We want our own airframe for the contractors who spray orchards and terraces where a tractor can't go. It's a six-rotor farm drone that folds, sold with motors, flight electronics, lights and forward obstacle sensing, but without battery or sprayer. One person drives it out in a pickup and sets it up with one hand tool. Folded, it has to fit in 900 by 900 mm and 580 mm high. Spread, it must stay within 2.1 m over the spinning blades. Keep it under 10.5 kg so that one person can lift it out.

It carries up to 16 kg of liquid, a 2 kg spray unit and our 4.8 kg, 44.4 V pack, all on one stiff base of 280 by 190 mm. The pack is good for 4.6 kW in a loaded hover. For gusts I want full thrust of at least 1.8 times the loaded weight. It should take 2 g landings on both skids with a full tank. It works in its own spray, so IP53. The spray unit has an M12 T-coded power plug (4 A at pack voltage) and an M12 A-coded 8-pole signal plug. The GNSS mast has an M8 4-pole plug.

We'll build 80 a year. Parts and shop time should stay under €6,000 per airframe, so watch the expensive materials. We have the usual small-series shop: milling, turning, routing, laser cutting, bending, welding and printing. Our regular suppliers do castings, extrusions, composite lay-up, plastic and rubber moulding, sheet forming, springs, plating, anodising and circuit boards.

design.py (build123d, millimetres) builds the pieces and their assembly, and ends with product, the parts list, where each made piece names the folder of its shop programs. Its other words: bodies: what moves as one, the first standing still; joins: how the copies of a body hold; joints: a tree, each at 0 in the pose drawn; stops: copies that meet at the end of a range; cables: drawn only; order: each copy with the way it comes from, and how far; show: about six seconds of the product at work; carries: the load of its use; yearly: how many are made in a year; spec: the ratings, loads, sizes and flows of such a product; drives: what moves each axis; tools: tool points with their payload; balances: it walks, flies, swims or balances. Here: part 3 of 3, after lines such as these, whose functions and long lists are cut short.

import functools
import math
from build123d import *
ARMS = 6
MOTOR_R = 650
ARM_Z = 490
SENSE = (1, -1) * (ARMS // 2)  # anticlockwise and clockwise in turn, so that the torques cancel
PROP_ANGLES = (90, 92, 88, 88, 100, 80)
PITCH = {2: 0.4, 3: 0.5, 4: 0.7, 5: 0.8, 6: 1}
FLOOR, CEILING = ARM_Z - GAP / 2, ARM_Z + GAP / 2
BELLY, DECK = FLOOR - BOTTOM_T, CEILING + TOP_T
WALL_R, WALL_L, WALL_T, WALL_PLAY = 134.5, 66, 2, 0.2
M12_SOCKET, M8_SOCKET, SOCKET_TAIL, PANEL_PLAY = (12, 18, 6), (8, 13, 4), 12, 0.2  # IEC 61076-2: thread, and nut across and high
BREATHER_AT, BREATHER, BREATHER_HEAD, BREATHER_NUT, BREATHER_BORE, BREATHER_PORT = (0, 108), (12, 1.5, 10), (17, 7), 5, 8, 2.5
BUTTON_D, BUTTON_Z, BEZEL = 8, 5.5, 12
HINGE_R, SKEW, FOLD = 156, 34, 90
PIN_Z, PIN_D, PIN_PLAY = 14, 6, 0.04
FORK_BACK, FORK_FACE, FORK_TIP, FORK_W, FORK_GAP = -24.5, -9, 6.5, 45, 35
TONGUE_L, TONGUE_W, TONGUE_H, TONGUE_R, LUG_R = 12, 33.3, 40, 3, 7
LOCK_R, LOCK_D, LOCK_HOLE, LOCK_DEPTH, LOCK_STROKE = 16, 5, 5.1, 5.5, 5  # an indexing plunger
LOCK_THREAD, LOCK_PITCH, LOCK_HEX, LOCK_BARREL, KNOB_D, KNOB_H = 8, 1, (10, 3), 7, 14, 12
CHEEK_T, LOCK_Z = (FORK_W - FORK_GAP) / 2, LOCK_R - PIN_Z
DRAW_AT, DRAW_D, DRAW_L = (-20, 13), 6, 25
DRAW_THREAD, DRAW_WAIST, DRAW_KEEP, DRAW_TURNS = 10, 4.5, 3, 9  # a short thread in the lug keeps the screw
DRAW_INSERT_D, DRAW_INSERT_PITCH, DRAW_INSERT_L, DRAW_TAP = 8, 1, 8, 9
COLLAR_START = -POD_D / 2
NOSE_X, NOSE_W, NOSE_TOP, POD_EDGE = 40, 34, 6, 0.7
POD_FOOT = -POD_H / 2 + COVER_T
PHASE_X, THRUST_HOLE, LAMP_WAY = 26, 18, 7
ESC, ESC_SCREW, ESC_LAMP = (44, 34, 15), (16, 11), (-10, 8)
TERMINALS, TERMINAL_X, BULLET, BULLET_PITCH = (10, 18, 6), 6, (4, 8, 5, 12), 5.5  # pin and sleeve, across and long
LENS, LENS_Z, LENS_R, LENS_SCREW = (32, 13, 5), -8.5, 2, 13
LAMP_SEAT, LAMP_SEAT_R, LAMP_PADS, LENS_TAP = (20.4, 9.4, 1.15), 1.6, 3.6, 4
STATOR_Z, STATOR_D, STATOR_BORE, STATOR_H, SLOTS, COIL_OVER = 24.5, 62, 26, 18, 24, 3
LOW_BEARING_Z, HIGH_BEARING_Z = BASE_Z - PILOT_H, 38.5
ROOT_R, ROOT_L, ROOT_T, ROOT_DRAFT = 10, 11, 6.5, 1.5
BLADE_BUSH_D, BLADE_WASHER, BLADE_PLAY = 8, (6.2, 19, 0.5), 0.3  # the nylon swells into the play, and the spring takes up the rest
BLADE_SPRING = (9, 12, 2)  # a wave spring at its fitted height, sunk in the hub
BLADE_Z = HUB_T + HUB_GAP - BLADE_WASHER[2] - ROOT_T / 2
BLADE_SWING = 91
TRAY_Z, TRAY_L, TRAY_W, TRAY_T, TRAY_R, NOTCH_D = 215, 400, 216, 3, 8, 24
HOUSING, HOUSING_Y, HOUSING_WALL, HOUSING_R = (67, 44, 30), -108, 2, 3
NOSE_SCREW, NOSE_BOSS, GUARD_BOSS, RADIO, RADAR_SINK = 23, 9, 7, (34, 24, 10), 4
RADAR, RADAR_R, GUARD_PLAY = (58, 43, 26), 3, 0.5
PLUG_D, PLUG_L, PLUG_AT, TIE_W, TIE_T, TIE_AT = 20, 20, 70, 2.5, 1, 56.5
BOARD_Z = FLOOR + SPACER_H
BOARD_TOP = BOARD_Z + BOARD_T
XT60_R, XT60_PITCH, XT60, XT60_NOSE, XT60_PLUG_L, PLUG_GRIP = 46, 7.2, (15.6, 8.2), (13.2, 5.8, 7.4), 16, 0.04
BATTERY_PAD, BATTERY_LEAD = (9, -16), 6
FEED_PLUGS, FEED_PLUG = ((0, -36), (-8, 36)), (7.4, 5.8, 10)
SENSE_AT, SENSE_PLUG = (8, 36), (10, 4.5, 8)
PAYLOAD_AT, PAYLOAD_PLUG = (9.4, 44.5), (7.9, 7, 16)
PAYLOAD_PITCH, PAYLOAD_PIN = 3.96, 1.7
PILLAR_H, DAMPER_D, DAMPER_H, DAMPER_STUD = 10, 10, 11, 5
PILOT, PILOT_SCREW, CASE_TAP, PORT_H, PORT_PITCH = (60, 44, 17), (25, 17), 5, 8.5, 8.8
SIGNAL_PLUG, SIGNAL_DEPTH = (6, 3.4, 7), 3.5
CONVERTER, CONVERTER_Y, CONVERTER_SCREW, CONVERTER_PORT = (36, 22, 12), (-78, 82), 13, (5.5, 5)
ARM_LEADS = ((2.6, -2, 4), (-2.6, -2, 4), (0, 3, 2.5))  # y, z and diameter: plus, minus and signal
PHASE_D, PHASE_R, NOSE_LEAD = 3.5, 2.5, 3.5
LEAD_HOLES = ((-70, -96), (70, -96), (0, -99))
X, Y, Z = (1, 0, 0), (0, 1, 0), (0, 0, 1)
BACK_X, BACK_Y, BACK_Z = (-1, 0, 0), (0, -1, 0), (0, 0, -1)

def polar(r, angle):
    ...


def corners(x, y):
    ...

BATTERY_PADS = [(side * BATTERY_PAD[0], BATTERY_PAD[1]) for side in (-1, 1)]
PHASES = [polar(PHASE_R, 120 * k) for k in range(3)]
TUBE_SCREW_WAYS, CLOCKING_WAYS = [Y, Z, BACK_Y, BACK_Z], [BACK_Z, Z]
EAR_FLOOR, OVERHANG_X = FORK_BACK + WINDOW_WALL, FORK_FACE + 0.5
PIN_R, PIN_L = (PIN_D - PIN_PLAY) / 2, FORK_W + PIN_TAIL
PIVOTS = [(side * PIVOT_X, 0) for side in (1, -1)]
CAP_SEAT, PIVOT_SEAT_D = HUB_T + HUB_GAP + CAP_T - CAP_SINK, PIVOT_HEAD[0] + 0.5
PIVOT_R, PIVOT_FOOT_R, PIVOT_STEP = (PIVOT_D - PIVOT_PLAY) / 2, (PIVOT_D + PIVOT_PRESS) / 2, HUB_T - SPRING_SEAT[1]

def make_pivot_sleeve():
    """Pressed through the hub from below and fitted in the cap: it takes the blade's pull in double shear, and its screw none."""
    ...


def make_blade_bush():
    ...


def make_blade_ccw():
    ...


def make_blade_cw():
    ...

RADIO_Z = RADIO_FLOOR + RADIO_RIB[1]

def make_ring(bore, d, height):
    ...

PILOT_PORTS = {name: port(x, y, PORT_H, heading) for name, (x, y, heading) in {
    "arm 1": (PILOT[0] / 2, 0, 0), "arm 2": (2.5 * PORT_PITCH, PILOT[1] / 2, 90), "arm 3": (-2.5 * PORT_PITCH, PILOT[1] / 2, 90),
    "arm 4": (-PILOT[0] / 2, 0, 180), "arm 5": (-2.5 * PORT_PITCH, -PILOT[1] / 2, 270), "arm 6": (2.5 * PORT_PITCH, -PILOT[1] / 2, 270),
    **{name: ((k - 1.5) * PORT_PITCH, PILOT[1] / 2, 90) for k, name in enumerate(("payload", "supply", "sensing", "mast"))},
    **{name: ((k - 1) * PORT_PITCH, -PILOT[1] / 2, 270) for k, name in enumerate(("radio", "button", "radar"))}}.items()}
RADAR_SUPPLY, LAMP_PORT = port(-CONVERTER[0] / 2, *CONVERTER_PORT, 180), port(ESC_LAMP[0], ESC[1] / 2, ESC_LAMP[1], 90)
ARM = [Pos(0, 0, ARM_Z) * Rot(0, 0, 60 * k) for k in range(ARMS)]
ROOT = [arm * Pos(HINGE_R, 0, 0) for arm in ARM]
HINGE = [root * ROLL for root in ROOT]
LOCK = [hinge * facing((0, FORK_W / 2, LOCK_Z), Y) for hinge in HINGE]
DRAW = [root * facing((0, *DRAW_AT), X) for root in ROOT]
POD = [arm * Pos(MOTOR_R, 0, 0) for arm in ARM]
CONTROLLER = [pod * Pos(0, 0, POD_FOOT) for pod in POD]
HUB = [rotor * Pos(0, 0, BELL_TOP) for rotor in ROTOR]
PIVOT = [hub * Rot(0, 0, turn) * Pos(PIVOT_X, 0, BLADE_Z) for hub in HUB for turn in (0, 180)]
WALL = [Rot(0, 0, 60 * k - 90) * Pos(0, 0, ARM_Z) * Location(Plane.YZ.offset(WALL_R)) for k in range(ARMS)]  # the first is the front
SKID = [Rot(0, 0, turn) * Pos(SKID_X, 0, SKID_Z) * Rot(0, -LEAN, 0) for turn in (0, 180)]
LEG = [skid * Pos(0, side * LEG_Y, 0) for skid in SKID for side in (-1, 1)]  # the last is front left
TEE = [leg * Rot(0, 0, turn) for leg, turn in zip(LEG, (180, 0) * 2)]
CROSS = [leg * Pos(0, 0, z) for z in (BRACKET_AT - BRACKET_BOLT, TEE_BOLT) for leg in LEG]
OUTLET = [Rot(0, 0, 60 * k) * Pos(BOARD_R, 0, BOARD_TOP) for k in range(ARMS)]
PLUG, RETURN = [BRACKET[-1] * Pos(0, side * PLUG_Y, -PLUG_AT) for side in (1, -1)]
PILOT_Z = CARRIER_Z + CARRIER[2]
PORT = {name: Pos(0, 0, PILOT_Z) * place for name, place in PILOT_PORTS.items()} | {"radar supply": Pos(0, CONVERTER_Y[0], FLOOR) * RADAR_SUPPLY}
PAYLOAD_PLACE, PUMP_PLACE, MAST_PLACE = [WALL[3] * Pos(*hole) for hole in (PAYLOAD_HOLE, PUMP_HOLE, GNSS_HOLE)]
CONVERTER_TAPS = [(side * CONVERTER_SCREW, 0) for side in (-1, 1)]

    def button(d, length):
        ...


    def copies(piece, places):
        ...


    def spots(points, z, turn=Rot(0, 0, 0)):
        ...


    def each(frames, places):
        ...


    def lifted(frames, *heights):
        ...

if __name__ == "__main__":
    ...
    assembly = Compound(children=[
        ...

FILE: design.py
        *copies(button(4, 10), lifted(HUB, CAP_SEAT)),  # Cap screw
        *copies(button(4, 6), each(HUB, spots(PIVOTS, CAP_SEAT))),  # Pivot screw
        *copies(make_pivot_sleeve(), lifted(PIVOT, -BLADE_Z)),  # Pivot sleeve
        *copies(make_ring(*BLADE_WASHER), lifted(PIVOT, -ROOT_T / 2 - BLADE_WASHER[2], ROOT_T / 2)),  # Blade washer

        *copies(make_ring(*BLADE_SPRING), lifted(PIVOT, PIVOT_STEP - BLADE_Z)),  # Blade spring
        *copies(make_blade_bush(), PIVOT),  # Blade bush
        *copies(make_blade_ccw(), [PIVOT[i] for i in range(2 * ARMS) if SENSE[i // 2] > 0]),  # Blade CCW
        *copies(make_blade_cw(), [PIVOT[i] for i in range(2 * ARMS) if SENSE[i // 2] < 0]),  # Blade CW
    ])


# ================================================================ product

def way_of(place, way):
    return [round(v, 6) for v in (place * Pos(*way)).position - place.position]


def point_of(place, point=(0, 0, 0)):
    return [round(v, 4) for v in (place * Pos(*point)).position]


def named(piece, count, group=0):
    """The names of the group-th set of count copies."""
    return [f"{piece}-{group * count + i + 1}" for i in range(count)]


def made(material, finish, **more):
    return {"material": material, "finish": finish, **more}


def unit(name, finish, material, grams, taps=(), depth=0, **more):
    threads = [{"male": False, "d": 3, "pitch": PITCH[3], "from": [x, y, 0], "to": [x, y, depth]} for x, y in taps]
    return {"bought": name, "finish": finish, "material": material, "grams": grams, **({"threads": threads} if taps else {}), **more}


def thread(male, d, pitch, start, end):
    return {"male": male, "d": d, "pitch": pitch, "from": [0, 0, start], "to": [0, 0, end]}


def panel_socket(name, d, grams):
    return unit(name, BLACK, "PA6", grams, threads=[thread(True, d, 1, 0, -SOCKET_TAIL)])


def steel(name):
    return {"bought": name, "finish": "stainless steel"}


CARBON = "phenolic laminate"
FILLED_NYLON = "PA6-GF30"
ALLOY, STRONG_ALLOY, STAINLESS, HARD_STAINLESS = "aluminium 6061-T6", "aluminium 7075-T6", "stainless steel 303", "stainless steel 420"
TWILL, BLACK_ALLOY, BLACK, GREY = "#3a3f42 plastic", "#1d2022 anodised aluminium", "#17191b plastic", "#5c6466 plastic"

pieces = {
    "Bottom plate": made(CARBON, TWILL), "Top plate": made(CARBON, TWILL), "Hatch": made(CARBON, TWILL),
    "Hatch gasket": made("foam", "black rubber"),  # closed-cell EPDM
    "Plate nut": made(STAINLESS, "stainless steel"),
    "Front wall": made(CARBON, BLACK), "Rear wall": made(CARBON, BLACK), "Side wall": made(CARBON, BLACK), "Carrier": made(CARBON, TWILL),
    "Power board": made("FR4", "green"), "Lamp board": made("FR4", "black"),
    "Root fork": made(ALLOY, BLACK_ALLOY),
    "Hinge pin": made(HARD_STAINLESS, "stainless steel"), "Hinge bush": made("acetal (POM)", BLACK),
    "Root sleeve": made(ALLOY, "#3c4043 anodised aluminium"), "Arm tube": made(CARBON, TWILL), "Tube insert": made(ALLOY, "aluminium"),
    "Motor pod": made(ALLOY, BLACK_ALLOY), "Pod cover": made("aluminium 5052-H32", BLACK_ALLOY), "Lens": made("PC", "clear"),
    "Motor base": made(ALLOY, BLACK_ALLOY), "Bell": made(ALLOY, BLACK_ALLOY),
    "Outer spacer": made(ALLOY, "aluminium"), "Inner spacer": made(ALLOY, "aluminium"), "Distance ring": made(ALLOY, "aluminium"),
    "Yoke": made("mild steel S235", "#34383b paint"), "Shaft": made(HARD_STAINLESS, "stainless steel"),
    "Thrust collar": made(STAINLESS, "stainless steel"),
    "Hub": made(STRONG_ALLOY, BLACK_ALLOY), "Hub cap": made(STRONG_ALLOY, BLACK_ALLOY), "Pivot sleeve": made(HARD_STAINLESS, "stainless steel"),
    "Blade CCW": made(FILLED_NYLON, GREY), "Blade CW": made(FILLED_NYLON, GREY),
    "Leg bracket": made(ALLOY, BLACK_ALLOY), "Leg": made(CARBON, TWILL), "Skid": made(CARBON, TWILL), "Skid tee": made("PA12", BLACK),
    "Foot": made("rubber EPDM", "black rubber"), "Tray": made(CARBON, TWILL), "Tray clamp": made(ALLOY, BLACK_ALLOY),
    "Radio housing": made("PA12", BLACK), "Radar guard": made("PA12", BLACK),
    "Radio gasket": made("foam", "black rubber"),  # closed-cell EPDM
}
for piece_name, entry in pieces.items():
    entry["folder"] = piece_name.lower().replace(" ", "_")

MOTOR, FLANGED_BEARING = "frameless outrunner motor 6218, 180 rpm/V, 44.4 V 2200 W, magnets N42SH", "flanged ball bearing F6900-2RS 10 x 22 x 6"
PLUNGER = "spring indexing plunger M8 x 1, hardened pin 5 x 5, 5 to 15 N, with knob"
pieces |= {
    "Stator": unit(MOTOR, "copper", "copper", 213), "Magnet ring": unit(MOTOR, "nickel", "steel", 41),
    "Bearing outer ring": steel("BEARING 6900"), "Bearing inner ring": steel("BEARING 6900"),
    "Flanged outer ring": unit(FLANGED_BEARING, "stainless steel", "steel", 8), "Flanged inner ring": unit(FLANGED_BEARING, "stainless steel", "steel", 3),
    "Wave spring": unit("crest-to-crest wave spring washer 19 x 21.8, 3.5 free, 30 N at 2", "stainless steel", "stainless steel", 0.3),
    "Blade washer": unit("nylon thrust washer 6.2 x 19 x 0.5", BLACK, "PA6", 0.15),
    "Blade spring": unit("crest-to-crest wave spring washer 9 x 12, 4.3 free, 60 N at 2", "stainless steel", "stainless steel", 0.4),
    "Blade bush": unit("bronze insert bush 6 x 8 x 6.5, knurled outside", "brass", "phosphor bronze", 1.3),
    "Lock body": unit(PLUNGER, "stainless steel", "stainless steel", 4, threads=[
        {"male": True, "d": LOCK_THREAD, "pitch": LOCK_PITCH, "from": [0, 0, 0], "to": [0, 0, -CHEEK_T]}]),
    "Lock pin": unit(PLUNGER, BLACK, "stainless steel", 4),
    "Draw screw": unit("captive socket screw M6 x 25, thread 10, waist 4.5, A4-80, waxed", "stainless steel", "stainless steel", 7, threads=[
        thread(True, DRAW_D, PITCH[DRAW_D], DRAW_THREAD - DRAW_L, -DRAW_L)]),
    "Draw insert": unit("thin-walled threaded insert M6 in M8 x 1, 8 long, self-locking outside", "stainless steel", "stainless steel", 1.3, threads=[
        thread(True, DRAW_INSERT_D, DRAW_INSERT_PITCH, 0, DRAW_INSERT_L), thread(False, DRAW_D, PITCH[DRAW_D], 0, DRAW_INSERT_L)]),
    "Speed controller": unit("potted brushless speed controller 12S 60 A, 80 A peak, with lamp output", BLACK, "aluminium", 50, corners(*ESC_SCREW), CASE_TAP),
    "Phase plug": unit("sleeved 4 mm bullet plug 70 A", BLACK, "brass", 1),
    "Signal plug": unit("keyed signal plug, 1.25 pitch", "white plastic", "PA6", 0.1), "Lamp plug": unit("keyed signal plug, 1.25 pitch", "white plastic", "PA6", 0.1),
    "Autopilot": unit("modular autopilot 5 V 3 W, three inertial sensors", "#8a8f94 plastic", "ABS", 70, corners(*PILOT_SCREW), CASE_TAP),
    "Radar converter": unit("potted DC converter 60 V to 12 V 3 A", "aluminium", "aluminium", 20, CONVERTER_TAPS, 6),
    "Avionics converter": unit("potted DC converter 60 V to 5 V 5 A", "aluminium", "aluminium", 20, CONVERTER_TAPS, 6),
    "Radio receiver": unit("radio receiver 2.4 GHz 5 V 1 W", BLACK, "ABS", 14),
    "Radar": unit("forward-looking terrain and obstacle radar 24 GHz 12 V 2 W", "#2b2e31 plastic", "PC", 80),
    "Arming button": unit("sealed square push button 12 mm, 5 V signal", "#6a7074 plastic", "PC", 4,
                          threads=[{"male": True, "d": BUTTON_D, "pitch": 0.75, "from": [0, 0, 0], "to": [0, 0, -8]}]),
    "Button nut": steel("ISO4035 M8x0.75"),
    # The two M12 sockets are coded differently, so that neither takes the other's plug.
    "Payload socket": panel_socket("M12 A-coded 8-pole signal panel socket 30 V 2 A, IP67, with cap", M12_SOCKET[0], 8),
    "Pump socket": panel_socket("M12 T-coded power panel socket 63 V 12 A, IP67, with cap", M12_SOCKET[0], 8), "Payload nut": steel("ISO4035 M12x1"),
    "Mast socket": panel_socket("M8 4-pole panel socket, IP67, with cap", M8_SOCKET[0], 4), "Mast nut": steel("ISO4035 M8x1"),
    # The body's 2.3 litres follow the outside air within 0.3 s; cooling by 20 K in a minute draws 31 Pa.
    "Breather": unit("breather and drain plug M12 x 1.5 with porous polyethylene disc, IP55, 5 l/min at 10 mbar", BLACK, "PA6", 2, threads=[
        thread(True, *BREATHER[:2], 0, BREATHER[2])]),
    "Breather nut": unit("castellated lock nut M12 x 1.5", BLACK, "PA6", 0.7, threads=[thread(False, *BREATHER[:2], 0, BREATHER_NUT)]),
    # They hang in the spray, and are dead until mated. Their contacts pass the holes in the bottom plate, and the housings screw on after.
    "Battery plug": unit("single-pole 7 mm anti-spark battery socket 60 V 150 A, 300 A peak, sealed to IP67 when mated", "#b52c42 plastic", "PA6", 14),
    "Return plug": unit("single-pole 7 mm battery plug 60 V 150 A, 300 A peak, sealed to IP67 when mated", BLACK, "PA6", 12),
    "Cable tie": unit("cable tie 2.5 x 200", BLACK, "PA6", 1),
    "Arm socket": unit("XT60PW-F board socket 60 A", "#e0b020 plastic", "PA6", 4),
    "Arm plug": unit("XT60 cable plug 60 A", "#e0b020 plastic", "PA6", 4),
    "Feed connector": unit("JST XH 2-way header with plug 3 A", "white plastic", "PA6", 0.5),
    "Sense connector": unit("JST PH 4-way header with plug", "white plastic", "PA6", 0.5),
    "Payload connector": unit("JST VH 2-way header with plug 10 A", "white plastic", "PA6", 1),
    "Arm fuse": unit("surface-mount fuse 60 A 75 V DC, 12 x 6 x 6", "white plastic", "FR4", 1),
    "Crush sleeve": unit("aluminium spacer 4.3 x 7 x 25", "aluminium", "aluminium", 1.6),
    "Tee sleeve": unit("aluminium spacer 4.3 x 7 x 24", "aluminium", "aluminium", 1.5),
    "Board spacer": unit("aluminium spacer 3.2 x 6 x 5", "aluminium", "aluminium", 0.3),
    "Pillar": unit("hexagon standoff M3 x 10, aluminium", "aluminium", "aluminium", 0.5, [(0, 0)], PILLAR_H),
    # Under 85 g the four ring at 27 Hz up and down and at 15 Hz sideways; the rotors turn at 62 to 97 Hz.
    "Damper": unit("silicone gel mount 10 x 11, 0.6 N/mm, M3 stud and thread", "black rubber", "silicone", 1.5, threads=[
        {"male": True, "d": 3, "pitch": PITCH[3], "from": [0, 0, 0], "to": [0, 0, -DAMPER_STUD]},
        {"male": False, "d": 3, "pitch": PITCH[3], "from": [0, 0, DAMPER_H], "to": [0, 0, DAMPER_H - 4.5]}]),
    "Battery grommet": unit("slit EPDM grommet 6 x 9 x 3", "black rubber", "rubber", 0.4),
    "Phase grommet": unit("slit EPDM grommet for three 3.5 leads, 10 x 3", "black rubber", "rubber", 0.4),
    "Lead grommet": unit("slit EPDM sealing grommet for a 3.5 lead, 8 x 3", "black rubber", "rubber", 0.4),
    "Hinge gland": unit("slit EPDM sealing grommet for two 4 mm leads and one 2.5, 18 x 3", "black rubber", "rubber", 1.3),
    "Pod chafe sleeve": unit("slit EPDM cable sleeve 16.2 x 17.8 x 25, flanged", "black rubber", "rubber", 1.4),
    "Root chafe sleeve": unit("slit EPDM cable sleeve 16.2 x 17.8 x 32, flanged", "black rubber", "rubber", 1.7),
    "Blanking plug": unit("EPDM blanking grommet 3.2 x 1.5", "black rubber", "rubber", 0.1),
    "Motor washer": steel("ISO7089 M4"), "Cross washer": steel("ISO7089 M4"), "Tee washer": steel("ISO7089 M3"), "Draw washer": steel("ISO7089 M6"),
    "Dowel": steel("ISO2338 2.5x6"),
    # Every screw that has no lock nut is fitted with thread locker, except the tapping screws, the draw screws and those of the hatch.
    "Hinge clip": steel("DIN6799 4"), "Board nut": steel("ISO10511 M3"), "Tee nut": steel("ISO10511 M3"), "Cross nut": steel("ISO10511 M4"),
    **{name: steel(standard) for standard, names in {
        "ISO4762 M2x8": ["Lens screw"], "ISO4762 M4x60": ["Nose screw"], "ISO4762 M3x10": ["Clamp screw", "Leg pinch screw", "Hub screw"],
        "ISO4762 M3x12": ["Pinch screw"], "ISO4762 M3x16": ["Tee screw"],
        "ISO4762 M4x10": ["Rim screw", "Motor screw"], "ISO4762 M4x12": ["Hatch screw"], "ISO4762 M4x35": ["Leg bolt", "Tee bolt"],
        "ISO7380 M3x5": ["Carrier screw"], "ISO7380 M3x6": ["Autopilot screw", "Controller screw"],
        "ISO7380 M3x8": ["Belly screw", "Wall screw", "Converter screw", "Cover screw"], "ISO7380 M3x14": ["Board screw"],
        "ISO7380 M4x8": ["Sleeve screw", "Clocking screw"], "ISO7380 M4x6": ["Pivot screw"],
        "ISO7380 M4x10": ["Post screw", "Bracket screw", "Tray screw", "Shaft screw", "Cap screw"], "ISO10642 M3x8": ["Deck screw"],
        "TAPPING 2.9x9.5": ["Guard screw"]}.items() for name in names},
}

ON_ARM = {"Root sleeve": 1, "Hinge bush": 2, "Sleeve screw": 4, "Arm tube": 1, "Tube insert": 2, "Dowel": 2, "Motor pod": 1, "Pinch screw": 4,
          "Draw washer": 1, "Clocking screw": 2, "Pod cover": 1, "Cover screw": 4, "Speed controller": 1, "Controller screw": 4, "Phase grommet": 1,
          "Phase plug": 3, "Lamp plug": 1, "Lamp board": 1, "Lens": 1, "Lens screw": 2, "Motor base": 1, "Motor screw": 4, "Stator": 1,
          "Bearing outer ring": 1, "Flanged outer ring": 1, "Root chafe sleeve": 1, "Pod chafe sleeve": 1, "Motor washer": 4, "Outer spacer": 1, "Wave spring": 1}
ON_ROTOR = {"Bearing inner ring": 1, "Flanged inner ring": 1, "Bell": 1, "Yoke": 1, "Magnet ring": 1, "Shaft": 1, "Inner spacer": 1, "Distance ring": 1,
            "Thrust collar": 1, "Shaft screw": 1, "Hub": 1, "Hub screw": 4, "Hub cap": 1, "Cap screw": 1, "Pivot screw": 2, "Pivot sleeve": 2,
            "Blade washer": 4, "Blade spring": 2}
WALLS = ["Front wall-1", "Side wall-1", "Side wall-2", "Rear wall-1", "Side wall-3", "Side wall-4"]
ON_BOARD = [*named("Arm socket", ARMS), *named("Arm fuse", ARMS), *named("Feed connector", 2), "Sense connector-1", "Payload connector-1"]
WORLD = Pos(0, 0, 0)


def blades(k):
    return named("Blade CCW" if SENSE[k] > 0 else "Blade CW", 2, k // 2)


def blades_folded(k):
    """Both blades laid back along the arm."""
    return {f"blade {k + 1}a": 180 - max(PROP_ANGLES[k], 90), f"blade {k + 1}b": -min(PROP_ANGLES[k], 90)}


bodies, joints, stops, drives = {"frame": ["Bottom plate-1"]}, [], [], []
joins = [*[[nut, plate, "glue"] for nut, plate in zip(named("Plate nut", 6), ["Top plate-1"] * 4 + ["Bottom plate-1"] * 2)],
         # Legs, tees and skids are clamped and bolted, and come off from outside; the brackets stay on the body.
         *[[f"{socket}-{i + 1}", f"Leg-{i + 1}", "clamp"] for socket in ("Leg bracket", "Skid tee") for i in range(4)],
         *[[f"Skid tee-{i + 1}", f"Skid-{i // 2 + 1}", "clamp"] for i in range(4)],
         # Walls and plates are screwed on over non-setting sealant, which also fills the play round each wall
         *[[wall, f"Root fork-{(k - side) % ARMS + 1}", "glue"] for k, wall in enumerate(WALLS) for side in (1, 2)],
         *[[grommet, "Bottom plate-1", "press"] for grommet in named("Lead grommet", len(LEAD_HOLES))],
         *[[part, "Power board-1", "solder"] for part in ON_BOARD],
         # The plugs hold by their sprung contacts
         *[[plug, socket, "press"] for plug, socket in zip(named("Arm plug", ARMS), named("Arm socket", ARMS))],
         *[[plug, case, "press"] for plug, case in zip(named("Signal plug", len(PORT)), ["Autopilot-1"] * len(PILOT_PORTS) + ["Radar converter-1"])],
         *[[foot, f"Skid-{i // 2 + 1}", "press"] for i, foot in enumerate(named("Foot", 4))],
         *[[clamp, leg, "clamp"] for clamp, leg in zip(named("Tray clamp", 4), named("Leg", 4))],
         ["Radio receiver-1", "Radio housing-1", "glue"],  # double-sided foam tape
         *[["Cable tie-1", tied, "tie"] for tied in ("Leg bracket-4", "Battery plug-1", "Return plug-1")]]
for k in range(ARMS):
    n = k + 1
    bodies[f"lock pin {n}"] = [f"Lock pin-{n}"]
    bodies[f"draw screw {n}"] = [f"Draw screw-{n}"]
    bodies[f"arm {n}"] = [copy for piece, count in ON_ARM.items() for copy in named(piece, count, k)]
    bodies[f"rotor {n}"] = [copy for piece, count in ON_ROTOR.items() for copy in named(piece, count, k)]
    # At 5 N m the draw screw pulls 4 kN. It levers the tongue over the fork's pad and loads the hinge pin with 1 kN, the way that lift does,
    # so that neither has play from peak thrust to seven times the arm's weight. The plunger is a catch: its spring drives it home
    # at either end of the fold, where it holds the folded arm, or the spread one until the screw is in.
    # The screw's thread is the insert in the fork. Once out of it, the screw stays in the lug and goes down with the arm
    joints += [
        {"name": f"draw {n}", "type": "screw", "on": "frame", "moves": f"draw screw {n}", "at": point_of(DRAW[k]), "axis": way_of(DRAW[k], Z),
         "pitch": PITCH[DRAW_D], "range": [0, 360 * DRAW_TURNS], "comes_out": True},
        {"name": f"lock {n}", "type": "slide", "on": "frame", "moves": f"lock pin {n}", "at": point_of(LOCK[k]),
         "axis": way_of(LOCK[k], Z), "range": [0, LOCK_STROKE], "holds_by": [f"Lock pin-{n}", f"Lock body-{n}"]},
        {"name": f"fold {n}", "type": "hinge", "on": "frame", "moves": f"arm {n}", "at": point_of(HINGE[k], (0, 0, -PIN_Z)),
         "axis": way_of(HINGE[k], Y), "range": [0, FOLD], "after": {f"draw {n}": 360 * DRAW_TURNS, f"lock {n}": LOCK_STROKE, **blades_folded(k)},
         "holds_by": [f"Draw screw-{n}", f"Draw insert-{n}"]},
        {"name": f"rotor {n}", "type": "hinge", "on": f"arm {n}", "moves": f"rotor {n}", "at": point_of(POD[k], (0, 0, HIGH_BEARING_Z)), "axis": Z}]
    stops += [{"joint": f"fold {n}", "at": angle, "between": [f"Root sleeve-{n}", f"Root fork-{n}"]} for angle in (0, FOLD)]
    # 0.053 N m an ampere. A rotor lifts 43 N at 3700 rpm and 1.25 N m (hovering with 10 litres),
    # 53 N at 4100 rpm and 1.5 N m (with 16), and twice that at 5800 rpm and 3 N m.
    drives += [{"joint": f"rotor {n}", "by": [f"Stator-{n}", f"Magnet ring-{n}"], "rated": 1.9, "peak": 3, "speed": 5800 * 6, "brake": False}]
    for i, (blade, bush) in enumerate(zip(blades(k), named("Blade bush", 2, k))):
        name = f"blade {n}{'ab'[i]}"
        bodies[name] = [blade, bush]
        joins += [[blade, bush, "overmould"]]
        joints += [{"name": name, "type": "hinge", "on": f"rotor {n}", "moves": name, "at": point_of(PIVOT[2 * k + i]), "axis": Z,
                    "range": [-BLADE_SWING, BLADE_SWING], "holds_by": [named("Blade washer", 2, 2 * k + i)[0], blade]}]
        stops += [{"joint": name, "at": side * BLADE_SWING, "between": [blade, f"Hub-{n}"]} for side in (-1, 1)]
    joins += [*[[bush, f"Root sleeve-{n}", "press"] for bush in named("Hinge bush", 2, k)],
              *[[insert, f"Arm tube-{n}", "glue"] for insert in named("Tube insert", 2, k)],
              *[[dowel, f"{socket}-{n}", "press"] for dowel, socket in zip(named("Dowel", 2, k), ("Root sleeve", "Motor pod"))],
              [f"Root chafe sleeve-{n}", f"Root sleeve-{n}", "press"], [f"Hinge gland-{n}", f"Root fork-{n}", "press"],
              *[[f"Pod chafe sleeve-{n}", bore, "press"] for bore in (f"Motor pod-{n}", named("Tube insert", 2, k)[1])],
              [f"Arm tube-{n}", f"Root sleeve-{n}", "glue"], [f"Motor pod-{n}", f"Arm tube-{n}", "clamp"],
              *[[f"{lid}-{n}", f"Motor pod-{n}", "glue"] for lid in ("Lens", "Pod cover")],  # screwed on over non-setting sealant
              *[[plug, f"Speed controller-{n}", "press"] for plug in [*named("Phase plug", 3, k), f"Lamp plug-{n}"]],
              [f"Phase grommet-{n}", f"Motor pod-{n}", "press"], [f"Stator-{n}", f"Motor base-{n}", "glue"], [f"Magnet ring-{n}", f"Yoke-{n}", "glue"],
              [f"Flanged outer ring-{n}", f"Motor base-{n}", "glue"], [f"Yoke-{n}", f"Bell-{n}", "glue"], [f"Shaft-{n}", f"Bell-{n}", "press"],
              *[[sleeve, f"Hub-{n}", "press"] for sleeve in named("Pivot sleeve", 2, k)]]


# Rails. The 12-cell flight battery, with its own fuse and cell protection, rides on the tray and is not fitted:
#   the wiring ends at its two plugs, which are also the isolator.
#   44.4 V, 77 A hovering with 10 litres, 105 A with 16, 290 A peak: battery plugs, two 8 AWG leads, shunts and planes of the power board.
#   44.4 V, 18 A hovering, 48 A peak, six times: 60 A fuse, XT60 outlet, two 12 AWG leads through hinge and tube, speed controller with its current limit.
#   44.4 V, 4 A (50.4 V, 4.6 A on a full pack): 7 A fuse, 10 A header, two 18 AWG leads, 12 A pump socket in the rear wall.
#   12 V, 3 A: radar converter, from a fused outlet, to the radar.   5 V, 5 A: avionics converter, likewise, to the autopilot.
# Motors: three 14 AWG silicone phase leads, plugged into each speed controller, 57 A peak; sensorless, braked electrically.
#   A pod is changed whole, with its leads and plugs, once the slit gland and the root's sleeve are out.
# Lamps: 12 V, 20 mA from each speed controller.
# Autopilot: a throttle and telemetry lead to each speed controller; leads from the current and voltage sensing,
#   the radar (CAN), the radio receiver and the arming button. Button and radio each cut all six throttles.
#   The 5 V signals of pump, valve and flow meters go to the payload socket; 5 V and CAN go to the mast socket, for the GNSS receiver
#   and compass, whose mast screws to the hatch and is not fitted.

def cable(d, colour, *through):
    """Each point: body, place, point and heading in that place's coordinates."""
    return {"d": d, "finish": f"{colour} rubber", "through": [[body, point_of(place, point), way_of(place, way)] for body, place, point, way in through]}


def in_body(*through):
    return [("frame", WORLD, point, way) for point, way in through]


def quarter_turn(corner, way_in, way_out, radius):
    """Three points and headings of a bend that rounds a square corner."""
    c, a, b = Vector(corner), Vector(way_in).normalized(), Vector(way_out).normalized()
    return [(tuple(point), tuple(way)) for point, way in ((c - a * radius, a), (c + (b - a) * radius * (1 - math.sqrt(0.5)), a + b), (c + b * radius, b))]


def from_plug(name):
    return "frame", PORT[name], (0, 0, SIGNAL_PLUG[2] - SIGNAL_DEPTH), Z


def to_plug(name):
    return *from_plug(name)[:3], BACK_Z


def through_arm(k, y, z):
    """A lead's points from the gland to the pod. In the tube it lies in a loose helix, which pays out the 27 mm that folding takes."""
    arm, quarters = f"arm {k + 1}", 4 * SLACK_TURNS
    step = (SLACK_END - SLACK_START) / quarters
    helix = [((SLACK_START + i * step, y + dy, z + dz), (step, -dz * math.pi / 2, dy * math.pi / 2))
             for i in range(1, quarters) for dy, dz in [polar(SLACK_R * min(1, i / 1.5, (quarters - i) / 1.5), 90 * i)]]
    before, after = [[((x, y, z), X) for x in places] for places in ((HINGE_R - TONGUE_L / 2, SLACK_START), (SLACK_END, MOTOR_R + COLLAR_START))]
    return [*[("frame", ROOT[k], (x, y, z), X) for x in (FORK_BACK - 3, EAR_FLOOR + 1)], *[(arm, ARM[k], *point) for point in before + helix + after]]


RED, WHITE = "#b02a30", "#d8d8d8"
SLACK_START, SLACK_END, SLACK_R, SLACK_TURNS = 195, 585, 7, 4
PORT_Z, BULLET_Z = PILOT_Z + PORT_H, POD_FOOT + ESC[2] + TERMINALS[2] / 2
cables = []
for k in range(ARMS):
    arm = f"arm {k + 1}"
    for (y, z, d), colour in zip(ARM_LEADS, (RED, "black", WHITE)):
        start = [("frame", OUTLET[k], (XT60_PLUG_L, math.copysign(XT60_PITCH / 2, y), XT60[1] / 2), X)] if y else [
            from_plug(arm), ("frame", ARM[k], (80, 0, 12), (1, 0, -0.15))]
        cables.append(cable(d, colour, *start, *through_arm(k, y, z), (arm, POD[k], (-ESC[0] / 2, y, z - 5.5), (1, 0, -0.6))))
    # The leads in the pod lie in loops that let the cover down 50 mm, clear of their plugs and of the motor's screws.
    for (dx, dy), row, colour in zip(PHASES, (0, 1, -1), (RED, "black", "#2a4fb0")):
        side, tail, bend = row or -1, TERMINAL_X - BULLET[3], 3 * PHASE_D
        y, z = row * BULLET_PITCH, BULLET_Z + (0 if row else 4)  # the middle lead crosses over its neighbour
        through = [((tail, y, BULLET_Z), BACK_X), ((tail - bend, y + side * bend, z), (0, side, 0)), ((tail, y + 2 * side * bend, z), X),
                   *([] if row else [((12, side * 19, z), (1, 0.45, -0.1))]),
                   *quarter_turn((PHASE_X + dx, dy, BULLET_Z), (1, -1.7 * side, 0), Z, bend), ((PHASE_X + dx, dy, STATOR_Z - COIL_OVER), Z)]
        cables.append(cable(PHASE_D, colour, *[(arm, POD[k], point, way) for point, way in through]))
    for side, colour in ((1, RED), (-1, "black")):
        through = [((0, 29, side - 4), (1, 0, 0.5)), ((16, 18, 7 + side * 0.7), (1, -0.7, 0)), ((28, 9 + side, 0), (0.3, -0.6, -1)),
                   ((34, side * LAMP_PADS / 2, LENS_Z), (1, -0.2, -0.2)), ((NOSE_X, side * LAMP_PADS / 2, LENS_Z), X)]
        cables.append(cable(1.2, colour, (arm, CONTROLLER[k] * LAMP_PORT, (side, 0, SIGNAL_PLUG[2] - SIGNAL_DEPTH), Z),
                            *[(arm, POD[k], point, way) for point, way in through]))

SAG_Z, LEAD_BEND = BELLY - 23, 21
for (x, y), plug, middle, way, colour in zip(BATTERY_PADS, (PLUG, RETURN), (((-76, -73, SAG_Z - 2), (1, 0.45, 0.15)), ((-76, -30, SAG_Z), (1, 0, 0))),
                                             ((1, 1, 0), (1, 0.5, 0)), (RED, "black")):
    cables.append(cable(BATTERY_LEAD, colour, ("frame", plug, (0, 0, PLUG_L), Z),
                        *in_body(middle, *quarter_turn((x, y, SAG_Z), way, Z, LEAD_BEND), ((x, y, BOARD_Z), Z))))

FEED_TOP, CONVERTER_TOP, RADAR_PORT = BOARD_TOP + FEED_PLUG[2], FLOOR + CONVERTER[2], BELLY - HOUSING[2] - 5
for (x, y), converter_y in zip(FEED_PLUGS, CONVERTER_Y):
    for side, colour in ((-1, RED), (1, "black")):  # plus on pin 1, behind the fuse
        out = math.copysign(1, y)
        cables.append(cable(1.6, colour, *in_body(((x + side * 1.25, y, FEED_TOP), Z), ((x + side * 1.25, y + out * 17, FEED_TOP + 9), (0, out, 0)),
                                                  ((x + side * 1.25, converter_y - out * 6, CONVERTER_TOP), BACK_Z))))
(left_x, lead_y), (right_x, _), (_, radio_y) = LEAD_HOLES
SOCKET_BACK = WALL_T - SOCKET_TAIL
for side, colour in ((1, RED), (-1, "black")):
    x, y = PAYLOAD_AT[0] - side * PAYLOAD_PITCH / 2, PAYLOAD_AT[1]
    cables.append(cable(2, colour, *in_body(((x, y, BOARD_TOP + PAYLOAD_PLUG[2]), Z), ((x, y + 12, BOARD_TOP + PAYLOAD_PLUG[2] + 8), Y)),
                        ("frame", PUMP_PLACE, (2 * side, 0, SOCKET_BACK), Z)))
# Radar, receiver and button have their leads moulded in, each with a plug at its free end.
cables += [
    cable(NOSE_LEAD, "#7a3a30", from_plug("radar supply"),
          *in_body(*quarter_turn((left_x, lead_y, FLOOR + 13), (-1, -0.4, 0), BACK_Z, 12), ((left_x, lead_y, BELLY - 8), BACK_Z),
                   ((-RADAR[0] / 2, HOUSING_Y - 8, RADAR_PORT), X))),
    cable(NOSE_LEAD, "black", *in_body(((RADAR[0] / 2, HOUSING_Y - 12, RADAR_PORT), X), ((right_x, lead_y, BELLY - 3), Z), ((right_x, lead_y, FLOOR + 8), Z),
                                 ((30, -80, ARM_Z + 6), (-0.8, 0.6, 0.1))), to_plug("radar")),
    cable(NOSE_LEAD, WHITE, *in_body(((0, radio_y, BELLY + RADIO_Z + RADIO[2]), Z), ((0, radio_y, FLOOR + 12), Z),
                               ((-7, -76, PORT_Z - 2), Y)), to_plug("radio")),
    cable(2.5, "black", *in_body(((0, 12 - WALL_R, ARM_Z + BUTTON_Z), (0, 1, 0.4)), ((1, -95, PORT_Z), Y)), to_plug("button")),
    cable(3, RED, *in_body(((0, CONVERTER_Y[1], CONVERTER_TOP), Z), ((-3, 60, PORT_Z), BACK_Y)), to_plug("supply")),
    cable(2, WHITE, *in_body(((*SENSE_AT, BOARD_TOP + SENSE_PLUG[2]), Z), ((5, SENSE_AT[1], PORT_Z - 9), Z)), to_plug("sensing")),
    cable(3, WHITE, from_plug("payload"), ("frame", PAYLOAD_PLACE, (0, 0, SOCKET_BACK), Z)),
    cable(3, "black", from_plug("mast"), ("frame", MAST_PLACE, (0, 0, SOCKET_BACK), Z)),
    # an orange tag cord on the front right hinge pin; it pulls nothing
    cable(3.5, "#d8602a", ("frame", HINGE[5], (0, -FORK_W / 2 - 3, -PIN_Z + PIN_R), (0, -0.6, 0.5)),
          *[("frame", ROOT[5], point, way) for point, way in quarter_turn((0, -27, -48), BACK_Z, (0.3, 1, 0), 12)]),
]


def put(copies, way=Z, travel=30, place=WORLD):
    return {"put": [copies] if isinstance(copies, str) else list(copies), "from": way_of(place, way), "travel": travel}


def group(name, *steps):
    return {"group": name, "steps": [{"put": [steps[0]]}, *steps[1:]]}


def arm_steps(k):
    n, at, dowels = k + 1, ARM[k], named("Dowel", 2, k)
    low, high = [[f"{bearing} {ring} ring-{n}" for ring in ("outer", "inner")] for bearing in ("Flanged", "Bearing")]
    return [
        # The finished bell is spun on its shaft and balanced to G6.3, with putty in the yoke's skirt.
        group(f"bell {n}", f"Bell-{n}", put(f"Shaft-{n}", Z, 45), put(f"Yoke-{n}", BACK_Z), put(f"Magnet ring-{n}", BACK_Z),
              put(f"Distance ring-{n}", BACK_Z, 35)),
        group(f"motor {n}", f"Motor base-{n}", put(low, BACK_Z), put([f"Outer spacer-{n}", f"Inner spacer-{n}"]),
              put(f"Wave spring-{n}"), put(high), put(f"Stator-{n}"), put(f"@bell {n}", Z, 40), put(f"Thrust collar-{n}", BACK_Z), put(f"Shaft screw-{n}", BACK_Z)),
        group(f"cover {n}", f"Pod cover-{n}", put(f"Speed controller-{n}"), put(named("Controller screw", 4, k), BACK_Z),
              put(named("Phase plug", 3, k), BACK_X, 15, at), put(f"Lamp plug-{n}", Y, 10, at)),
        group(f"lamp {n}", f"Lens-{n}", put(f"Lamp board-{n}", BACK_X, 10, at)),
        group(f"pod {n}", f"Motor pod-{n}", put(dowels[1], BACK_Z, 10), put(f"Phase grommet-{n}"),
              {"put": [f"Pod chafe sleeve-{n}"], "path": [way_of(at, (30, 0, 0)), [0, 0, -40]]}, put(f"@motor {n}"),
              put(named("Motor washer", 4, k), BACK_Z, 40), put(named("Motor screw", 4, k), BACK_Z, 50),
              put(f"@lamp {n}", X, 20, at), put(named("Lens screw", 2, k), X, 20, at), put(f"@cover {n}", BACK_Z),
              put(named("Cover screw", 4, k), BACK_Z)),
        group(f"fork {n}", f"Root fork-{n}", put(f"Draw insert-{n}", X, 12, at)),
        group(f"sleeve {n}", f"Root sleeve-{n}", put(dowels[0], BACK_Z, 10),
              *[put(bush, way, 20, HINGE[k]) for bush, way in zip(named("Hinge bush", 2, k), (Y, BACK_Y))]),
        group(f"arm {n}", f"Arm tube-{n}", *[put(insert, way, 25, at) for insert, way in zip(named("Tube insert", 2, k), (BACK_X, X))],
              put(f"@sleeve {n}", BACK_X, 55, at), *[put(screw, way, 20, at) for screw, way in zip(named("Sleeve screw", 4, k), TUBE_SCREW_WAYS)],
              put(f"@pod {n}", X, 55, at), *[put(screw, way) for screw, way in zip(named("Clocking screw", 2, k), CLOCKING_WAYS)], put(named("Pinch screw", 4, k)),
              put(f"Root chafe sleeve-{n}", BACK_X, 50, at)),
    ]


def propeller_steps(k):
    """The blades are paired by weight to 0.1 g, and the propeller is balanced on the bench."""
    n, washers = k + 1, named("Blade washer", 4, k)
    return [*[group(blade, bush, put(blade)) for blade, bush in zip(blades(k), named("Blade bush", 2, k))],
            group(f"propeller {n}", f"Hub-{n}", put(named("Pivot sleeve", 2, k), BACK_Z), put(named("Blade spring", 2, k)), put(washers[::2]),
                  *[put(f"@{blade}") for blade in blades(k)], put(washers[1::2]), put(f"Hub cap-{n}"), put([f"Cap screw-{n}", *named("Pivot screw", 2, k)]))]


def bolt_steps(bolt, washers, nut, at):
    return [put(washers[0], X, 10, at), put(bolt, X, 40, at), put(washers[1], BACK_X, 15, at), put(nut, BACK_X, 15, at)]


def cross_bolt_steps(bolt, sleeve, i):
    return [put(sleeve, X, 30, CROSS[i]), *bolt_steps(bolt, named("Cross washer", 2, i), f"Cross nut-{i + 1}", CROSS[i])]


order = [
    *[step for k in range(ARMS) for step in arm_steps(k) + propeller_steps(k)],
    group("nose", "Radio housing-1", put("Radio receiver-1", Z, 40), put("Radio gasket-1")),
    group("board", "Power board-1", put(ON_BOARD)),
    group("autopilot", "Carrier-1", put("Autopilot-1"), put(named("Autopilot screw", 4), BACK_Z)),
    group("front", "Front wall-1", put("Arming button-1", BACK_Y), put("Button nut-1", Y)),
    group("rear", "Rear wall-1", put(["Payload socket-1", "Pump socket-1", "Mast socket-1"], Y), put([*named("Payload nut", 2), "Mast nut-1"], BACK_Y)),
    group("deck", "Top plate-1", put(named("Plate nut", 4), BACK_Z)),
    {"put": ["Bottom plate-1"]}, put(named("Plate nut", 2, 2)), put("Breather-1", BACK_Z), put("Breather nut-1"),
    *[put(f"@fork {k + 1}") for k in range(ARMS)], put([*named("Post screw", 12), *named("Belly screw", 12)], BACK_Z),
    put(["Radar converter-1", "Avionics converter-1"]), put(named("Converter screw", 4), BACK_Z),
    put(named("Board spacer", ARMS)), put("@board", Z, 50), put(named("Board screw", ARMS), BACK_Z), put(named("Battery grommet", 2), BACK_Z),
    put([*named("Board nut", 2), *named("Pillar", 4)]), put(named("Damper", 4)),
    put(named("Leg bracket", 4), BACK_Z), put(named("Bracket screw", 16), Z, 50),
    put("@nose", BACK_Z), put("Radar-1", BACK_Z), put(named("Nose screw", 2), BACK_Z, 70),
    put("Radar guard-1", BACK_Y), put(named("Guard screw", 2), BACK_Y), put(named("Lead grommet", 3)),
    put("@autopilot"), put(named("Carrier screw", 4)),
    *[step for k in range(ARMS) for step in (
        put(f"@arm {k + 1}", X, 30, ARM[k]), put(f"Hinge pin-{k + 1}", Y, 55, HINGE[k]), put(f"Hinge clip-{k + 1}", X, 15, ARM[k]),
        put([f"Lock body-{k + 1}", f"Lock pin-{k + 1}"], Z, 15, LOCK[k]), put(f"Draw washer-{k + 1}", X, 10, ARM[k]), put(f"Draw screw-{k + 1}", X, 30, ARM[k]),
        put(f"Hinge gland-{k + 1}", BACK_X, 20, ARM[k]),
        {"put": [f"Arm plug-{k + 1}"], "path": [way_of(ARM[k], (10, 0, 0)), [0, 0, 50]]})],
    *[put(f"Signal plug-{i + 1}", Z, 10, place) for i, place in enumerate(PORT.values())],
    *[step for k, wall in enumerate(["@front", *WALLS[1:3], "@rear", *WALLS[4:]]) for step in (
        put(wall, Z, 30, WALL[k]), put(named("Wall screw", 2, k), Z, 20, WALL[k]))],
    put("@deck"), put([*named("Rim screw", 12), *named("Deck screw", 12)]),
    put("Hatch gasket-1"), put("Hatch-1"), put([*named("Hatch screw", 4), *named("Blanking plug", 2)]),
    *[step for i, leg in enumerate(LEG) for step in (
        put(f"Leg-{i + 1}", BACK_Z, 60, leg), *cross_bolt_steps(f"Leg bolt-{i + 1}", f"Crush sleeve-{i + 1}", i),
        put(f"Leg pinch screw-{i + 1}", Y, 20, leg), put(f"Tray clamp-{i + 1}", BACK_Z, 250, leg))],
    put("Tray-1", BACK_Z, 230), put(named("Tray screw", 8), BACK_Z),
    *[step for i, leg in enumerate(LEG) for step in (
        put(named("Clamp screw", 2, i), Y, 20, leg), put(f"Skid tee-{i + 1}", BACK_Z, 40, leg))],
    *[step for i, skid in enumerate(SKID) for step in (
        put(f"Skid-{i + 1}", Y, 300, skid), *[put(foot, way, 30, skid) for foot, way in zip(named("Foot", 2, i), (BACK_Y, Y))])],

    *[step for i, tee in enumerate(TEE) for step in (
        *cross_bolt_steps(f"Tee bolt-{i + 1}", f"Tee sleeve-{i + 1}", i + 4), *bolt_steps(f"Tee screw-{i + 1}", named("Tee washer", 2, i), f"Tee nut-{i + 1}", tee))],
    put("Battery plug-1", BACK_Y), put("Return plug-1", Y), {"put": ["Cable tie-1"], "in_place": "tied"},
    *[step for k in range(ARMS) for step in (put(f"@propeller {k + 1}"), put(named("Hub screw", 4, k)))],
]


def spin(turns):
    return {f"rotor {k + 1}": SENSE[k] * 360 * turns for k in range(ARMS)}


def all_arms(joint, value):
    return {f"{joint} {k + 1}": value for k in range(ARMS)}


PAYLOAD_KG, BATTERY_KG, SPRAYER_KG = 16, 4.8, 2  # the largest tank

product = {
    "name": "Vortex VAS02 hexacopter airframe",
    "yearly": 80,
    "pieces": pieces, "bodies": bodies, "joins": joins, "joints": joints, "stops": stops, "drives": drives,
    "tools": [{"on": "Tray-1", "at": [0, 0, TRAY_Z], "payload_kg": PAYLOAD_KG}],
    "balances": True,  # it flies
    "cables": cables, "order": order,
    "carries": [{"on": ["Tray-1"], "newtons": round(9.81 * (PAYLOAD_KG + BATTERY_KG + SPRAYER_KG))}],
    "show": [{"move": spin(1), "seconds": 1}, {"move": spin(9), "seconds": 2.2, "steady": True}, {"move": spin(10), "seconds": 0.8},
             {"move": {name: angle for k in range(ARMS) for name, angle in blades_folded(k).items()}, "seconds": 0.8},
             {"move": all_arms("draw", 360 * DRAW_TURNS), "seconds": 0.5},
             {"move": all_arms("lock", LOCK_STROKE), "seconds": 0.3}, {"move": all_arms("fold", FOLD), "seconds": 1.4}, {"move": all_arms("lock", 0), "seconds": 0.3}],
    "spec": {"grams": 8100,
             "volts": 44.4, "watts": 4600,
             "ip": 53},
}
